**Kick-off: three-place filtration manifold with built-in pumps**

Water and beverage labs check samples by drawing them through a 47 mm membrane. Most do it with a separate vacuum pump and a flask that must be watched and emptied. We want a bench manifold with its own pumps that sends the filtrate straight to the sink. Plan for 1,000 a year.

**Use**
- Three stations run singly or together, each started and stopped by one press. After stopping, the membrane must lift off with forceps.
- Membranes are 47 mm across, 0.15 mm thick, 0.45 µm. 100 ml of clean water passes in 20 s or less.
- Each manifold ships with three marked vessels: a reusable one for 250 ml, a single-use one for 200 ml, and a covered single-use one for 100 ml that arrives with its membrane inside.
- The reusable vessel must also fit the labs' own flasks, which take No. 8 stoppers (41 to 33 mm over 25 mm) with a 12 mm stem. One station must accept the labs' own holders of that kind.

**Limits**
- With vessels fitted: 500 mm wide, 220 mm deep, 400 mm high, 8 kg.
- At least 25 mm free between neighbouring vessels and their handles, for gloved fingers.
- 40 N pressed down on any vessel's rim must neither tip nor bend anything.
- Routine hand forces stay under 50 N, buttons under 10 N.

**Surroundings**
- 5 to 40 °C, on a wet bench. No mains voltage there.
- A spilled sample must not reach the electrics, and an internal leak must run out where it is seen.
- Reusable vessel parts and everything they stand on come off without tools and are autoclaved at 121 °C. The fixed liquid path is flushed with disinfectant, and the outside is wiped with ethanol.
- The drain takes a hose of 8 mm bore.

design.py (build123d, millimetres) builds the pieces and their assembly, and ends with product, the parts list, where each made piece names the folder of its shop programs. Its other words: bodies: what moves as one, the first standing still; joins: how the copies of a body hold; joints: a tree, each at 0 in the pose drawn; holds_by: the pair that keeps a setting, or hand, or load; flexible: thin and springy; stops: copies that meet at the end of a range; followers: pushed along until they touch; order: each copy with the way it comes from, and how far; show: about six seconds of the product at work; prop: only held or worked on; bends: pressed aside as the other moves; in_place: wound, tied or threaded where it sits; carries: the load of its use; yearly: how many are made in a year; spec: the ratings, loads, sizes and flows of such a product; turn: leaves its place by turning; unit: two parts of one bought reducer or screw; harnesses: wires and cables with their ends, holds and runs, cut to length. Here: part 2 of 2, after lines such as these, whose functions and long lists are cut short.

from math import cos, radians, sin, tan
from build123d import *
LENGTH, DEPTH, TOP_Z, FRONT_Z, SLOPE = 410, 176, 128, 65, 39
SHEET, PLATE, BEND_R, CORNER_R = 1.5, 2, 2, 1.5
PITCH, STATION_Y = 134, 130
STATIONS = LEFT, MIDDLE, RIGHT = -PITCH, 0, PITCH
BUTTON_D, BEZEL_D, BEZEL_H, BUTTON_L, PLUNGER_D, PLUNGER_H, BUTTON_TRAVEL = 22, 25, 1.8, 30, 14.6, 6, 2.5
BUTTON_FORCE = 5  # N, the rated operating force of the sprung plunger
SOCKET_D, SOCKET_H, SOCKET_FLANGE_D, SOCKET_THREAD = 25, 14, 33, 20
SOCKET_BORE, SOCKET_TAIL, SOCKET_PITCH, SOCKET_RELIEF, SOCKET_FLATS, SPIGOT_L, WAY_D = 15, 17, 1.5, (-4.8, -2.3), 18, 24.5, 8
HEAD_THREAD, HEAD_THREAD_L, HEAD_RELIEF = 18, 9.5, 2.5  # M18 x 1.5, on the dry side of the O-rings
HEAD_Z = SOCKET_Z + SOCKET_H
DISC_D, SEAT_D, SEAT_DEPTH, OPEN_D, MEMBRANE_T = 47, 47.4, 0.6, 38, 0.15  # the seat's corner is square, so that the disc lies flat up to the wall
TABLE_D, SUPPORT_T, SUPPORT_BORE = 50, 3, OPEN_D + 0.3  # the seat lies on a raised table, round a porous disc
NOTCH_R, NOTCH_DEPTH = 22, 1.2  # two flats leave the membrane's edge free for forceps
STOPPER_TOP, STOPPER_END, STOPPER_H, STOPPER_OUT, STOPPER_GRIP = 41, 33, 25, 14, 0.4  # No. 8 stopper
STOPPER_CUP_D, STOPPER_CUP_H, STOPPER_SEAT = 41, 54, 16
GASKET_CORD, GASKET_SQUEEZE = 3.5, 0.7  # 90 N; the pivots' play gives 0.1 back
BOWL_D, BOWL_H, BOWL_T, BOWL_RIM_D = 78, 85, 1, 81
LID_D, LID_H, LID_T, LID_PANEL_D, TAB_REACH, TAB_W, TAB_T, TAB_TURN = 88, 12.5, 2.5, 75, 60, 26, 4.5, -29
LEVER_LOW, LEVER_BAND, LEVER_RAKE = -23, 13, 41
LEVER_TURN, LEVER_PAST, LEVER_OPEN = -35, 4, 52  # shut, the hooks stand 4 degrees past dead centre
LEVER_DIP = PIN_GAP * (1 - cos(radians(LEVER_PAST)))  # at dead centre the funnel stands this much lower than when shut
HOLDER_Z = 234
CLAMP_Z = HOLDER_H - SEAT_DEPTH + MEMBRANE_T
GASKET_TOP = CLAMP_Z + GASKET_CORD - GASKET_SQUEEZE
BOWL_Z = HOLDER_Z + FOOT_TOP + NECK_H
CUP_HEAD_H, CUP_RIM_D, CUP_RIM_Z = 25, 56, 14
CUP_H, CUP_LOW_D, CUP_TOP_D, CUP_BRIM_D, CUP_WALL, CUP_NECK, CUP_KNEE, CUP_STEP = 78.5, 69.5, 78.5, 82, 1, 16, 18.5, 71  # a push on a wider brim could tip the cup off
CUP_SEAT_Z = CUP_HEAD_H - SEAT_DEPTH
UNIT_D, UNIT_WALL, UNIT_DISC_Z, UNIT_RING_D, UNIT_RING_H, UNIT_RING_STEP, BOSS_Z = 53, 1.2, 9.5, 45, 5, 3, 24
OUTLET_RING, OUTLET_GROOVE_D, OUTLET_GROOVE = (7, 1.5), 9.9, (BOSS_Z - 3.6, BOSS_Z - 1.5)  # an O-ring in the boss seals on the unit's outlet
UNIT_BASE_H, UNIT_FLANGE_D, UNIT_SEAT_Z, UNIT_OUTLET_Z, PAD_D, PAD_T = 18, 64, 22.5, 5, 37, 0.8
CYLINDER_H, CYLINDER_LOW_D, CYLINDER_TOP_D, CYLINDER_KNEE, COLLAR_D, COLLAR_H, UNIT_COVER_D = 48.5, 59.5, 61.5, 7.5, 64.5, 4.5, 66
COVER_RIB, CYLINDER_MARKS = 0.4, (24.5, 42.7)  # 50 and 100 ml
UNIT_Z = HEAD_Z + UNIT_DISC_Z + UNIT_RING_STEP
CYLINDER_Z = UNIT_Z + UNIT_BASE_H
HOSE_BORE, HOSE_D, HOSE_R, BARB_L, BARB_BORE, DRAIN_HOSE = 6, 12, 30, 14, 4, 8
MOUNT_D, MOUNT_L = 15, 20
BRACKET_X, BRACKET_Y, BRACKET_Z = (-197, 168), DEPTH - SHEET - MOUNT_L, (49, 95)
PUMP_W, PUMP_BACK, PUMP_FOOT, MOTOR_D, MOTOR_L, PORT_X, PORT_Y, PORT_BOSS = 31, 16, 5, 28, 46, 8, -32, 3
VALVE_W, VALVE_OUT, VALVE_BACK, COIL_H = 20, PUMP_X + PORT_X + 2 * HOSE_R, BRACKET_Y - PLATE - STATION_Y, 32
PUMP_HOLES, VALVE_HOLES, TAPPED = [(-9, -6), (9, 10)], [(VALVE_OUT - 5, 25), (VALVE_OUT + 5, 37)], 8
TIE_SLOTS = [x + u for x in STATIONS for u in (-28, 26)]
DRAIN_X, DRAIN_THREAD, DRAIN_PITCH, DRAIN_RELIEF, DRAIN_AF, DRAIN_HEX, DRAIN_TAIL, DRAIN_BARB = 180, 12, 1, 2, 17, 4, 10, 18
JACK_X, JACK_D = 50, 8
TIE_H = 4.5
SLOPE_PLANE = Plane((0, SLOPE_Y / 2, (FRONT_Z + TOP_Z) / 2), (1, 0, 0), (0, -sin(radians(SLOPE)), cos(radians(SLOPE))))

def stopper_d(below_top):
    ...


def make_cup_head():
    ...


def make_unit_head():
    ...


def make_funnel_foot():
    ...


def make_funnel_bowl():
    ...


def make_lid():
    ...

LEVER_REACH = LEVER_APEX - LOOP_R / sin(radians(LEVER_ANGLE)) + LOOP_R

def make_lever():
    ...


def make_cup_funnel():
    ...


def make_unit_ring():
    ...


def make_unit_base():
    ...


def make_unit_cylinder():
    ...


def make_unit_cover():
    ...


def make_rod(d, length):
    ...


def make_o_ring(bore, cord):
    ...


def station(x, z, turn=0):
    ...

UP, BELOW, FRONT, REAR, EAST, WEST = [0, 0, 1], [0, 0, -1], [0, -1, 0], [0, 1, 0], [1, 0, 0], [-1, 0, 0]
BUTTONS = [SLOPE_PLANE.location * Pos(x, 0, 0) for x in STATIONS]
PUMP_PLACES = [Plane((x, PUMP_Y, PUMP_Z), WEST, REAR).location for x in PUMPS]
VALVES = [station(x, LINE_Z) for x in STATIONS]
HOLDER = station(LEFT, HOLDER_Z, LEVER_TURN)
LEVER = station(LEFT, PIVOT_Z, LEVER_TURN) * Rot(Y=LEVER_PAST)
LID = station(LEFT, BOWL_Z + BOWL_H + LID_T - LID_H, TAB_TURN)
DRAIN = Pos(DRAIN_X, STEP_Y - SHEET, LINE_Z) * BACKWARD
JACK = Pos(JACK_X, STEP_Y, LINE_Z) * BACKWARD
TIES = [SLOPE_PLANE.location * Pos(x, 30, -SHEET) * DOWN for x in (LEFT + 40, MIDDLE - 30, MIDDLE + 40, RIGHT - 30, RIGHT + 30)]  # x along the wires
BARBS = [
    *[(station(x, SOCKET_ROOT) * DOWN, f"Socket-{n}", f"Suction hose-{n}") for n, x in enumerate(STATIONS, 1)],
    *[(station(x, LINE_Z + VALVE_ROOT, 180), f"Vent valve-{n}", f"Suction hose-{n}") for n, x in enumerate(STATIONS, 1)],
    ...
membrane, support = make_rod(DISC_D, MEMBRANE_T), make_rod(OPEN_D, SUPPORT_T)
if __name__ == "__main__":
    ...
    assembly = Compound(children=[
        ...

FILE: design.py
        HOLDER * Pos(0, 0, CLAMP_Z - MEMBRANE_T) * membrane,  # Membrane-1
        HOLDER * make_funnel_foot(),  # Funnel foot-1
        station(LEFT, BOWL_Z) * make_funnel_bowl(),  # Funnel bowl-1
        LEVER * make_lever(),  # Lever-1
        LID * make_lid(),  # Lid-1
        station(MIDDLE, HEAD_Z) * make_cup_head(),  # Cup head-1
        station(MIDDLE, HEAD_Z + CUP_SEAT_Z - SUPPORT_T) * support,  # Support disc-2
        station(MIDDLE, HEAD_Z + CUP_SEAT_Z) * membrane,  # Membrane-2
        station(MIDDLE, HEAD_Z + CUP_RIM_Z, -118) * make_cup_funnel(),  # Cup funnel-1
        station(RIGHT, HEAD_Z) * make_unit_head(),  # Unit head-1
        station(RIGHT, HEAD_Z + UNIT_DISC_Z) * make_unit_ring(),  # Unit ring-1
        station(RIGHT, HEAD_Z + sum(OUTLET_GROOVE) / 2) * make_o_ring(*OUTLET_RING),  # Outlet ring-1
        station(RIGHT, UNIT_Z) * make_unit_base(),  # Unit base-1
        station(RIGHT, UNIT_Z + UNIT_SEAT_Z - PAD_T) * make_rod(PAD_D, PAD_T),  # Pad-1
        station(RIGHT, UNIT_Z + UNIT_SEAT_Z) * membrane,  # Membrane-3
        station(RIGHT, CYLINDER_Z) * make_unit_cylinder(),  # Unit cylinder-1
        station(RIGHT, CYLINDER_Z + CYLINDER_H + COVER_RIB) * make_unit_cover(),  # Unit cover-1
    ])


# ---------------------------------------------------------------- product
def made(name, material, finish, **more):
    return {name: {"folder": name.lower().replace(" ", "_"), "material": material, "finish": finish, **more}}


def thread(male, d, pitch, start, end):
    return {"male": male, "d": d, "pitch": pitch, "from": start, "to": end}


def each(name, *numbers):
    return [f"{name}-{n}" for n in (numbers if numbers[1:] else range(1, numbers[0] + 1))]


def point(place, x=0, y=0, z=0):
    return [round(v, 2) for v in (place * Pos(x, y, z)).position]


def put(copies, way, travel):
    return {"put": [copies] if isinstance(copies, str) else copies, "from": way, "travel": travel}


def reach(copies, *path):
    """Into the cover, through its open bottom."""
    return {"put": [copies] if isinstance(copies, str) else copies, "path": [*path, [0, 0, -TOP_Z]]}


def lift(name, on, moves, x, z, travel, **more):
    """What the user takes off straight upward. It can be turned about its axis too."""
    return {"name": name, "type": "slide", "on": on, "moves": moves, "at": [x, STATION_Y, z], "axis": UP, "range": [0, travel], "comes_out": True, **more}


def unscrew(name, moves, n):
    """A head is screwed down on its shoulder by hand, and its O-rings keep it there."""
    return {"name": name, "type": "screw", "on": "housing", "moves": moves, "at": [STATIONS[n - 1], STATION_Y, HEAD_Z], "axis": UP, "pitch": SOCKET_PITCH,
            "range": [0, HEAD_TURN], "comes_out": True, "holds_by": [f"O-ring-{2 * n}", f"Socket-{n}"]}


OUT, IN = list(SLOPE_PLANE.z_dir), list(-SLOPE_PLANE.z_dir)
NEAR = [sin(radians(LEVER_TURN)), -cos(radians(LEVER_TURN)), 0]  # along the lever's pins
FAR = [-v for v in NEAR]
STEEL, BRIGHT, BLUE, MILKY = "stainless steel 316", "polished stainless steel", "#1460c8 paint", "clear"
BUTTON = {"bought": f"latching push button switch 22 mm, operating force {BUTTON_FORCE} N, travel {BUTTON_TRAVEL} mm, 24 V 2 A, ring LED, sealed bezel",
          "finish": BRIGHT, "material": "stainless steel 304"}
HOSE = {"bought": "silicone vacuum hose 6 x 12, 60 Shore A", "material": "silicone", "finish": "white rubber", "flexible": True, "tube": HOSE_D}
HEADS, HEAD_TURN = ["Stopper cup-1", "Cup head-1", "Unit head-1"], 7 * 360
SPIGOT = [thread(True, HEAD_THREAD, SOCKET_PITCH, [0, 0, -HEAD_RELIEF], [0, 0, -HEAD_THREAD_L])]
CLIPS = each("Hose clip", len(BARBS))
LAST_CLIPS = [clip for clip, (_, barbed, hose) in zip(CLIPS, BARBS) if hose.startswith("Suction") or barbed == "Drain barb-1"]


def plug(ref):
    return {"board": "Board-1", "ref": ref, "keyed": "numbered sleeves"}


def leads(on, by, at, out, row):
    return {"on": on, "by": by, "at": at, "out": out, "row": row, "pitch": 3.5}


def act(name, joint, start, end, grip, at, hold, by, curve, source="worked"):
    return {"act": name, "joint": joint, "from": start, "to": end, "grip": grip, "at": at, "hold": hold, "by": by, "curve": curve, "source": source}


HARNESSES = [
    {"name": "Buttons", "after": "Tie mount-5",
     "ends": {**{f"button {n}": leads(f"Button-{n}", "solder", point(place, z=-BUTTON_L), IN, EAST) for n, place in enumerate(BUTTONS, 1)},
              **{f"plug {n}": plug(f"J{1 + n}") for n in (1, 2, 3)}},
     "holds": {f"tie {n}": {"tie": f"Tie mount-{n}", "at": point(place, z=TIE_H + 3), "along": EAST} for n, place in enumerate(TIES, 1)},
     "runs": [["button 1", 75, "tie 1", 65, "tie 2", 71, "tie 3", 65, "tie 4", 61, "tie 5"], ["button 2", 75, "tie 3"], ["button 3", 75, "tie 5"],
              *[["tie 5", length, f"plug {n}"] for n, length in enumerate((45, 70, 90), 1)]],
     "wires": [[net, f"plug {n}.{pin}", f"button {n}.{pin}", f"AWG24 {colour}", amps] for n in (1, 2, 3) for pin, (net, colour, amps) in
               enumerate([(f"FUSED{n}", "red", 0.4), (f"PUMP{n}", "orange", 0.4), (f"LED{n}", "blue", 0.01), ("GND", "black", 0.01)], 1)]},
    {"name": "Pumps", "after": "Mount screw, thread lock-6",
     "ends": {**{f"motor {n}": leads(f"Pump-{n}", "lead", point(place, y=MOTOR_D / 2, z=3 - MOTOR_L), UP, EAST) for n, place in enumerate(PUMP_PLACES, 1)},
              **{f"valve {n}": leads(f"Vent valve-{n}", "lead", point(place, VALVE_OUT - VALVE_W / 2, 14, COIL_H), WEST, UP) for n, place in enumerate(VALVES, 1)},
              **{f"plug {n}": plug(f"J{4 + n}") for n in (1, 2, 3)},
              "jack": leads("Power jack-1", "solder", point(JACK, z=-13), FRONT, EAST), "supply": {"board": "Board-1", "ref": "J1"}},
     "holds": {f"tie {n}": {"tie": "Pump bracket-1", "at": [x, BRACKET_Y - PLATE - 3.5, BRACKET_Z[1] - 2], "along": EAST} for n, x in enumerate(TIE_SLOTS, 1)},
     "runs": [["tie 1", 55, "tie 2", 81, "tie 3", 55, "tie 4", 81, "tie 5", 55, "tie 6", 40, "supply"], ["jack", 120, [JACK_X + 4, 135, 70], "tie 5"],
              *[run for n, length in enumerate((100, 80, 60), 1) for run in ([f"motor {n}", 105, f"tie {2 * n - 1}"], [f"valve {n}", 50, f"tie {2 * n}"], ["tie 6", length, f"plug {n}"])]],
     "wires": [["VIN", "jack.1", "supply.1", "AWG20 red", 1.2], ["GND", "jack.2", "supply.2", "AWG20 black", 1.2],
               *[[net, f"plug {n}.{pin}", end, wire, amps] for n in (1, 2, 3) for pin, (net, end, wire, amps) in
                 enumerate([(f"PUMP{n}", f"valve {n}.1", "AWG24 yellow", 0.1), (f"PUMP{n}", f"motor {n}.1", "AWG22 red", 0.3),
                            ("GND", f"motor {n}.2", "AWG22 black", 0.3), ("GND", f"valve {n}.2", "AWG24 black", 0.1)], 1)]]},
]

product = {
    "name": "Three-place filtration manifold with built-in pumps",
    "yearly": 1000,
    "pieces": {
        **made("Cover", "steel DC01", BLUE), **made("Left wall", "steel DC01", BLUE), **made("Right wall", "steel DC01", BLUE), **made("Base plate", "steel DC01", BLUE),
        **made("Pump bracket", "steel DC01", "zinc steel"), **made("Board", "FR4", "green"),
        **made("Socket", STEEL, BRIGHT, threads=[thread(True, SOCKET_THREAD, SOCKET_PITCH, [0, 0, SOCKET_RELIEF[0]], [0, 0, -SOCKET_TAIL]),
                                                 thread(False, HEAD_THREAD, SOCKET_PITCH, [0, 0, SOCKET_H], [0, 0, SOCKET_H - HEAD_THREAD_L])]),
        **made("Socket seal", "rubber EPDM", "black rubber"),
        **made("Drain barb", STEEL, "stainless steel", threads=[thread(True, DRAIN_THREAD, DRAIN_PITCH, [0, 0, DRAIN_RELIEF], [0, 0, DRAIN_TAIL])]),
        **made("Stopper cup", STEEL, BRIGHT, threads=SPIGOT), **made("Stopper", "silicone", "#0a6ad0 rubber"), **made("Stem", STEEL, BRIGHT),
        **made("Support base", STEEL, BRIGHT), **made("Funnel foot", STEEL, BRIGHT), **made("Funnel bowl", STEEL, BRIGHT), **made("Lever", "stainless steel 304", "stainless steel"),
        **made("Lid", "silicone", "#1246b8 rubber"),
        **made("Cup head", STEEL, BRIGHT, threads=SPIGOT), **made("Unit head", STEEL, BRIGHT, threads=SPIGOT), **made("Unit ring", "silicone", "#0a5ab4 rubber"),
        **made("Cup funnel", "PP medical", MILKY, flexible=True), **made("Unit cylinder", "PP medical", MILKY, flexible=True),  # only their thin skirts and lips give
        **made("Unit base", "PP medical", MILKY), **made("Unit cover", "PS medical", "clear"),
        # Membranes, support discs and pad are porous, and drawn as plain discs
        "Membrane": {"bought": "membrane filter 47 mm, 0.45 um", "material": "cellulose ester", "finish": "white", "grams": 0.1, "prop": True},
        "Support disc": {"bought": "porous sintered filter disc 38 x 3, 40 um", "material": STEEL, "finish": "stainless steel", "grams": 17},
        "Pad": {"bought": "absorbent filter pad 37 mm", "material": "cellulose", "finish": "white", "grams": 0.3},
        "Pump": {"bought": "diaphragm liquid pump 24 V 7 W, 1.2 l/min, 0.85 bar of vacuum, PP head, EPDM valves, suppressed motor", "material": "PP", "finish": "black plastic", "grams": 180,
                 "threads": [thread(False, 3, 0.5, [x, y, PUMP_W + PUMP_FOOT], [x, y, PUMP_W + PUMP_FOOT - TAPPED]) for x, y in PUMP_HOLES]},
        "Vent valve": {"bought": "3/2 solenoid valve 24 V 2 W, 4 mm bore, PP body, EPDM seals, hydrophobic 0.2 um filter on its air port", "material": "PP", "finish": "white plastic", "grams": 70,
                       "threads": [thread(False, 3, 0.5, [x, VALVE_BACK, z], [x, VALVE_BACK - TAPPED, z]) for x, z in VALVE_HOLES]},
        "Rubber mount": {"bought": "anti-vibration mount 15 x 20, M4 steel inserts", "finish": "black rubber", "grams": 7,
                         "threads": [thread(False, 4, 0.7, [0, 0, 0], [0, 0, 6]), thread(False, 4, 0.7, [0, 0, MOUNT_L], [0, 0, MOUNT_L - 6])]},
        **{f"{name} hose": HOSE for name in ("Suction", "Inlet", "Branch", "Outlet", "Middle", "Drain")},
        "Tee": {"bought": "barbed tee for 6 mm hose", "material": "PP", "finish": "white plastic"},
        "Hose clip": {"bought": "spring band hose clip 11, opens to 13.5", "material": "stainless spring steel 301", "finish": "stainless steel", "flexible": True},
        "Button": {**BUTTON, "grams": 25, "threads": [thread(True, BUTTON_D, 1, [0, 0, 0], [0, 0, -16])]}, "Button plunger": {**BUTTON, "grams": 4},
        "Button nut": {"bought": "panel nut M22x1", "finish": "nickel", "material": "brass", "threads": [thread(False, BUTTON_D, 1, [0, 0, 0], [0, 0, 3])]},
        "Power jack": {"bought": "JACK 5.5x2.1"}, "Jack nut": {"bought": "ISO4035 M8x1"},
        "Tie mount": {"bought": "cable tie mount 19 x 19 on foam tape", "material": "PA6", "finish": "white plastic"},
        "Wave washer": {"bought": "DIN137 M5", "material": "stainless spring steel 301", "finish": "stainless steel"},
        "Gasket": {"bought": "ORING 38x3.5, 50 Shore A", "material": "silicone", "finish": "white rubber"}, "Outlet ring": {"bought": "ORING 7x1.5", "material": "rubber EPDM"},
        "Foot": {"bought": "screw-on rubber foot 20 x 8 with steel washer", "material": "rubber", "finish": "black rubber"},
        "O-ring": {"bought": "ORING 11.5x2", "material": "rubber EPDM"}, "Pin": {"bought": "half-length grooved pin ISO 8741, 5 x 10", "material": STEEL, "finish": BRIGHT},
        "Socket nut": {"bought": "ISO4035 M20x1.5"}, "Drain nut": {"bought": "ISO4035 M12x1", "material": STEEL},  # fine pitch, sold as ISO 8675
        "Clinch nut": {"bought": "CLINCH M4"},
        "Standoff": {"bought": "self-clinching blind standoff M3x10", "material": "steel", "finish": BLUE, "threads": [thread(False, 3, 0.5, [0, 0, 0], [0, 0, -6])]},
        **{name: {"bought": "ISO7045 M4x6"} for name in ("Base screw", "Foot screw", "Bracket screw, thread lock", "Mount screw, thread lock")},
        "Pump screw, thread lock": {"bought": "ISO7045 M3x8"}, "Deck screw": {"bought": "ISO7045 M3x6"},
    },
    "bodies": {
        "housing": ["Cover-1"], **{f"plunger {n}": [f"Button plunger-{n}"] for n in (1, 2, 3)},
        "stopper cup": ["Stopper cup-1", *each("O-ring", 1, 2)],
        "holder": ["Stopper-1", "Stem-1", "Support base-1", *each("Pin", 1, 2), "Support disc-1"], "left membrane": ["Membrane-1"],
        "gasket": ["Gasket-1"], "funnel": ["Funnel foot-1", "Funnel bowl-1", *each("Pin", 3, 4), *each("Wave washer", 2)], "lever": ["Lever-1"], "lid": ["Lid-1"],
        "cup head": ["Cup head-1", *each("O-ring", 3, 4), "Support disc-2"], "middle membrane": ["Membrane-2"], "cup": ["Cup funnel-1"],
        "unit head": ["Unit head-1", *each("O-ring", 5, 6), "Unit ring-1", "Outlet ring-1"], "unit": ["Unit base-1", "Pad-1"], "right membrane": ["Membrane-3"],
        "cylinder": ["Unit cylinder-1"], "unit cover": ["Unit cover-1"],
    },
    "joins": [
        ["Left wall-1", "Cover-1", "weld"], ["Right wall-1", "Cover-1", "weld"],  # TIG, dressed flush
        ["Stem-1", "Support base-1", "weld"], ["Funnel bowl-1", "Funnel foot-1", "weld"],  # TIG, fused right through all round, and polished
        *[[nut, "Cover-1" if n < 6 else "Base plate-1", "press"] for n, nut in enumerate(each("Clinch nut", 10))],
        *[[post, "Right wall-1", "press"] for post in each("Standoff", 4)],
        *[[mount, "Cover-1", "glue"] for mount in each("Tie mount", len(TIES))],  # stuck on with their foam tape
        *[join for clip, (_, barbed, hose) in zip(CLIPS, BARBS) for join in ([hose, barbed, "press"], [clip, hose, "clamp"])],
        *[[pin, "Support base-1" if n < 2 else "Funnel foot-1", "press"] for n, pin in enumerate(each("Pin", 4))],
        ["Stem-1", "Stopper-1", "press"],
        # These lie loose in their seats, and the user can tip them out
        ["Support disc-1", "Support base-1", "rests"], ["Support disc-2", "Cup head-1", "rests"], ["Pad-1", "Unit base-1", "rests"],
    ],
    "joints": [
        *[{"name": f"button {n}", "type": "slide", "on": "housing", "moves": f"plunger {n}", "at": point(place), "axis": IN, "range": [0, BUTTON_TRAVEL],
           "holds_by": [f"Button plunger-{n}", f"Button-{n}"]} for n, place in enumerate(BUTTONS, 1)],
        unscrew("left head", "stopper cup", 1), unscrew("middle head", "cup head", 2), unscrew("right head", "unit head", 3),
        lift("stopper", "stopper cup", "holder", LEFT, HEAD_Z + STOPPER_CUP_H, 45, holds_by=["Stopper-1", "Stopper cup-1"]),
        # The foot's recess grips the gasket, so they lift off together. Set down, the gasket stands on the membrane, and the hooks draw the funnel onto it
        lift("funnel", "holder", "gasket", LEFT, HOLDER_Z + CLAMP_Z, 40, after={"lever": LEVER_OPEN}, holds_by="hand"),
        {"name": "squeeze", "type": "slide", "on": "gasket", "moves": "funnel", "at": point(HOLDER, z=GASKET_TOP), "axis": UP, "range": [-LEVER_DIP, GASKET_SQUEEZE],
         "holds_by": ["Gasket-1", "Funnel foot-1"]},
        # The lever's sprung loop pinches the wave washers, which hold it open; shut, the gasket holds it past dead centre too
        {"name": "lever", "type": "hinge", "on": "funnel", "moves": "lever", "at": point(LEVER), "axis": NEAR, "range": [0, LEVER_OPEN], "holds_by": ["Wave washer-1", "Lever-1"]},
        lift("lid", "funnel", "lid", LEFT, BOWL_Z + BOWL_H, 25, holds_by=["Lid-1", "Funnel bowl-1"]),
        lift("left membrane", "holder", "left membrane", LEFT, HOLDER_Z + CLAMP_Z, 15, after={"lever": LEVER_OPEN, "funnel": 40}),
        lift("cup", "cup head", "cup", MIDDLE, HEAD_Z + CUP_HEAD_H, 40, holds_by=["Cup funnel-1", "Cup head-1"]),
        lift("middle membrane", "cup head", "middle membrane", MIDDLE, HEAD_Z + CUP_HEAD_H, 15, after={"cup": 40}),
        lift("unit", "unit head", "unit", RIGHT, UNIT_Z, 20, holds_by=["Unit base-1", "Unit ring-1"]),
        lift("cylinder", "unit", "cylinder", RIGHT, CYLINDER_Z, 20, holds_by=["Unit cylinder-1", "Unit base-1"]),
        lift("right membrane", "unit", "right membrane", RIGHT, CYLINDER_Z, 15, after={"cylinder": 20}),
        lift("unit cover", "cylinder", "unit cover", RIGHT, CYLINDER_Z + CYLINDER_H, 20),
    ],
    "stops": [{"joint": "lever", "at": 0, "between": ["Lever-1", "Pin-1"]}, {"joint": "lever", "at": LEVER_OPEN, "between": ["Lever-1", "Funnel bowl-1"]}],
    "followers": [{"joint": "squeeze", "between": ["Lever-1", "Pin-1"], "toward": 1}],  # the gasket lifts the funnel until the ramps meet the base's pins
    "bends": [["Lid-1", "Funnel bowl-1"], ["Cup funnel-1", "Cup head-1"], ["Unit cylinder-1", "Unit base-1"]],
    "order": [
        {"put": ["Cover-1"]},  # its nuts are pressed into the flat blank, before it is bent
        reach(each("Clinch nut", 1, 3, 5), [0, 0, 5], [0, 30, 0]), reach(each("Clinch nut", 2, 4, 6), [0, 0, 5], [0, -30, 0]),
        {"group": "right wall", "steps": [{"put": ["Right wall-1"]}, put(each("Standoff", 4), EAST, 15)]},
        put("Left wall-1", WEST, 20), put("@right wall", EAST, 20),  # then welded, dressed and coated
        put(each("Socket seal", 3), UP, 10), put(each("Socket", 3), UP, 40), reach(each("Socket nut", 3), [0, 0, -35], [0, -30, 0]),
        *[put([f"Button-{n}", f"Button plunger-{n}"], OUT, 40) for n in (1, 2, 3)], reach(each("Button nut", 3), [35 * v for v in IN]),
        *[reach(copies, [-30, 0, 0], [0, -12, -10], [0, 0, -30], [0, -20, 0]) for copies in ("Board-1", each("Deck screw", 4))],
        put("Power jack-1", REAR, 20), reach("Jack nut-1", [0, -40, 0]), reach("Drain barb-1", [0, -55, 0]), put("Drain nut-1", REAR, 45),
        reach(each("Tie mount", len(TIES)), [40 * v for v in IN]),
        # The pump module is hosed up and tested for leaks on the bench
        {"group": "drain line", "steps": [{"put": ["Middle hose-1"]}, put("Tee-1", WEST, 20), put("Tee-2", EAST, 20), put("Outlet hose-1", WEST, 20), put("Drain hose-1", EAST, 20),
                                          put(each("Branch hose", 2), REAR, 20)]},
        {"group": "module", "steps": [{"put": ["Pump bracket-1"]}, put(each("Rubber mount", 6), REAR, 10), put(each("Bracket screw, thread lock", 6), FRONT, 10),
                                      put([*each("Pump", 3), *each("Vent valve", 3)], FRONT, 10), put(each("Pump screw, thread lock", 12), REAR, 30),
                                      put(each("Inlet hose", 3), FRONT, 60), put("@drain line", FRONT, 100),
                                      {"put": [clip for clip in CLIPS if clip not in LAST_CLIPS], "in_place": "threaded"}]},  # they wait on their hoses, and are slid home
        reach("@module", [0, -25, 0], [0, 0, -30], [0, -18, 0]), put(each("Mount screw, thread lock", 6), REAR, 10),
        # The suction hoses are clipped to their sockets while the cover is empty, and bent onto the valves now
        reach(each("Suction hose", 3), [0, -30, 0]), {"put": LAST_CLIPS, "in_place": "threaded"},
        {"group": "base", "steps": [{"put": ["Base plate-1"]}, put(each("Clinch nut", 7, 8, 9, 10), UP, 10), put(each("Foot", 4), BELOW, 10), put(each("Foot screw", 4), BELOW, 15)]},
        put("@base", BELOW, 20), put(each("Base screw", 6), BELOW, 15),
        *[step for n, head in enumerate(HEADS, 1) for step in (
            {"group": f"head {n}", "steps": [{"put": [head]}, put(each("O-ring", 2 * n - 1, 2 * n), BELOW, 20)]}, put(f"@head {n}", UP, 25))],
        {"group": "holder", "steps": [{"put": ["Support base-1"]}, put("Stem-1", BELOW, 10), put("Pin-1", NEAR, 15), put("Pin-2", FAR, 15), put("Stopper-1", BELOW, 60)]},
        put("@holder", UP, 45), put("Support disc-1", UP, 10), put("Membrane-1", UP, 10),
        {"group": "funnel", "steps": [{"put": ["Funnel foot-1"]}, put("Funnel bowl-1", UP, 10), put("Gasket-1", BELOW, 10)]}, put("@funnel", UP, 30),
        {**put("Lever-1", [-NEAR[1], NEAR[0], 0], 50), "turn": {"at": point(LEVER), "axis": NEAR, "angle": 25}},
        put(each("Wave washer", 2), [NEAR[1], -NEAR[0], 0], 50), put("Pin-3", NEAR, 15), put("Pin-4", FAR, 15), put("Lid-1", UP, 15),
        put("Support disc-2", UP, 10), put("Membrane-2", UP, 10), put("Cup funnel-1", UP, 20), put("Unit ring-1", UP, 20), put("Outlet ring-1", UP, 10),
        {"group": "unit", "steps": [{"put": ["Unit base-1"]}, put("Pad-1", UP, 10), put("Membrane-3", UP, 10), put("Unit cylinder-1", UP, 10), put("Unit cover-1", UP, 10)]},
        put("@unit", UP, 15),
    ],
    "harnesses": HARNESSES,
    "carries": [{"on": ["Funnel bowl-1"], "newtons": 3}, {"on": ["Cup funnel-1"], "newtons": 2.5}, {"on": ["Unit cylinder-1"], "newtons": 1}],  # the samples; part of each stands on its membrane
    "spec": {
        "volts": 24, "watts": 28, "size": [LENGTH, None, 351], "grams": 6700, "range_c": [5, 40],
        "mates": [["Support base-1", "filter 47"], ["Cup head-1", "filter 47"], ["Unit base-1", "filter 47"], ["Membrane-1", "filter disc 47"]],
        "wetted": ["Funnel bowl-1", "Funnel foot-1", "Lid-1", "Gasket-1", "Support disc-1", "Support base-1", "Stem-1", "Stopper-1", *HEADS, "Cup funnel-1",
                   "Unit cylinder-1", "Unit base-1", "Outlet ring-1", "O-ring-1", "Socket-1", "Suction hose-1", "Vent valve-1", "Pump-1", "Tee-1", "Drain barb-1"],
        "meets": ["water", "ethanol", "autoclave"],  # only the heads and the steel holder, with their seals, are autoclaved
        # From under each membrane to the drain; the pumps draw 0.85 bar at most
        "flows": [{"of": "water", "bar": 0.85, "in": [x, STATION_Y, z], "out": point(DRAIN, z=DRAIN_TAIL + DRAIN_BARB - 2), "bore": BARB_BORE - 0.5}
                  for x, z in zip(STATIONS, (HOLDER_Z + CLAMP_Z - 6, HEAD_Z + CUP_SEAT_Z - 6, UNIT_Z + UNIT_SEAT_Z - 4))],
        "loads": [{"joint": "lever", "newtons": 30}, {"on": "Cup head-1", "newtons": 40, "way": BELOW}],
        "acts": [
            {"act": "hose on barb", "mate": "silicone hose, 8 mm bore", "grip": "Drain barb-1", "at": point(DRAIN, z=DRAIN_TAIL + DRAIN_BARB), "hold": "Cover-1",
             "by": ["hose stretched over the crest"], "curve": [[0, 0], [5, 25], [15, 35], [DRAIN_BARB, 60]], "source": "usual values"},
            act("screw in a head", "middle head", HEAD_TURN, 0, "Cup head-1", point(station(MIDDLE, HEAD_Z + 11), y=-CUP_RIM_D / 2), "Cover-1", [["O-ring-3", "Socket-2"], ["O-ring-4", "Socket-2"]],
                [[HEAD_TURN, 5], [1560, 100], [800, 100], [480, 200], [10, 200], [0, 600]]),
            act("seat the stopper", "stopper", 45, 0, "Stopper-1", point(station(LEFT, HEAD_Z + STOPPER_CUP_H + STOPPER_OUT - 5), y=-stopper_d(5) / 2), "Stopper cup-1", [["Stopper-1", "Stopper cup-1"]], [[45, -6], [1.3, -6], [0, 30]]),
            act("thin pick", "left membrane", 0, 15, "Membrane-1", point(HOLDER, y=-NOTCH_R - 0.5, z=CLAMP_Z), "Support base-1", ["wet adhesion"], [[0, 0], [1, 0.3], [5, 0.01], [15, 0.01]], "usual values"),  # with tweezers
            act("lift", "funnel", 0, 40, "Funnel bowl-1", point(station(LEFT, BOWL_Z + BOWL_H / 2), y=-BOWL_D / 2), "Support base-1", ["weight"], [[0, 3.5], [40, 3.5]]),
            act("close the clamp", "lever", LEVER_OPEN, 0, "Lever-1", point(LEVER, x=LEVER_REACH, z=LEVER_LOW + LEVER_BAND), "Funnel bowl-1",
                ["Gasket-1", ["Gasket-1", "Funnel foot-1"], ["Lever-1", "Pin-1"], ["Lever-1", "Pin-2"]],
                [[LEVER_OPEN, 0.3], [20, 0.3], [11, 16], [LEVER_PAST, 14], [0, 10]]),
            act("snap on the cup", "cup", 40, 0, "Cup funnel-1", point(station(MIDDLE, HEAD_Z + CUP_RIM_Z + CUP_H), y=0.6 - CUP_BRIM_D / 2), "Cup head-1", [["Cup funnel-1", "Cup head-1"]],
                [[40, -0.2], [7.5, -0.2], [5.7, 25], [5, 11], [0.3, 11], [0, 22]]),
            act("push on the unit", "unit", 20, 0, "Unit base-1", point(station(RIGHT, UNIT_Z + UNIT_BASE_H), y=2 - UNIT_FLANGE_D / 2), "Unit head-1", [["Unit base-1", "Unit ring-1"], ["Unit base-1", "Outlet ring-1"]],
                [[20, -0.3], [4.5, -0.3], [3, 12], [2, 10], [1, 26], [0, 34]]),
            act("peel the lid", "lid", 0, 25, "Lid-1", point(LID, x=TAB_REACH - 5), "Funnel bowl-1", [["Lid-1", "Funnel bowl-1"]], [[0, 0.3], [1.5, 9], [7, 0.3], [25, 0.3]]),
            act("plate lid", "unit cover", 0, 20, "Unit cover-1", point(station(RIGHT, CYLINDER_Z + CYLINDER_H + 1), y=-UNIT_COVER_D / 2), "Unit cylinder-1", ["weight"], [[0, 0.05], [20, 0.05]]),
            act("key press", "button 1", 0, BUTTON_TRAVEL, "Button plunger-1", point(BUTTONS[0], z=BEZEL_H), "Cover-1", [["Button plunger-1", "Button-1"]],
                [[0, 2], [1.8, BUTTON_FORCE], [2, 3.8], [BUTTON_TRAVEL, BUTTON_FORCE]], "the button's rating"),
            act("part the unit", "cylinder", 0, 20, "Unit cylinder-1", point(station(RIGHT, CYLINDER_Z + CYLINDER_H - 2), y=-COLLAR_D / 2), "Unit base-1", [["Unit cylinder-1", "Unit base-1"]],
                [[0, 8], [0.2, 30], [0.4, 11], [1.7, 11], [2.5, 0.2], [20, 0.2]]),
        ],
    },
    "show": [{"move": {"lid": 25, "unit cover": 20}, "seconds": 0.7}, {"move": {f"button {n}": BUTTON_TRAVEL for n in (1, 2, 3)}, "seconds": 0.6}, {"light": True, "seconds": 0.8},
             {"move": {f"button {n}": 0 for n in (1, 2, 3)}, "seconds": 0.4}, {"move": {"lid": 0, "unit cover": 0, "lever": LEVER_OPEN}, "seconds": 0.8},
             {"move": {"funnel": 40, "cup": 40, "cylinder": 20}, "seconds": 1}, {"move": {"left membrane": 15, "middle membrane": 15, "right membrane": 15}, "seconds": 0.6}],
}
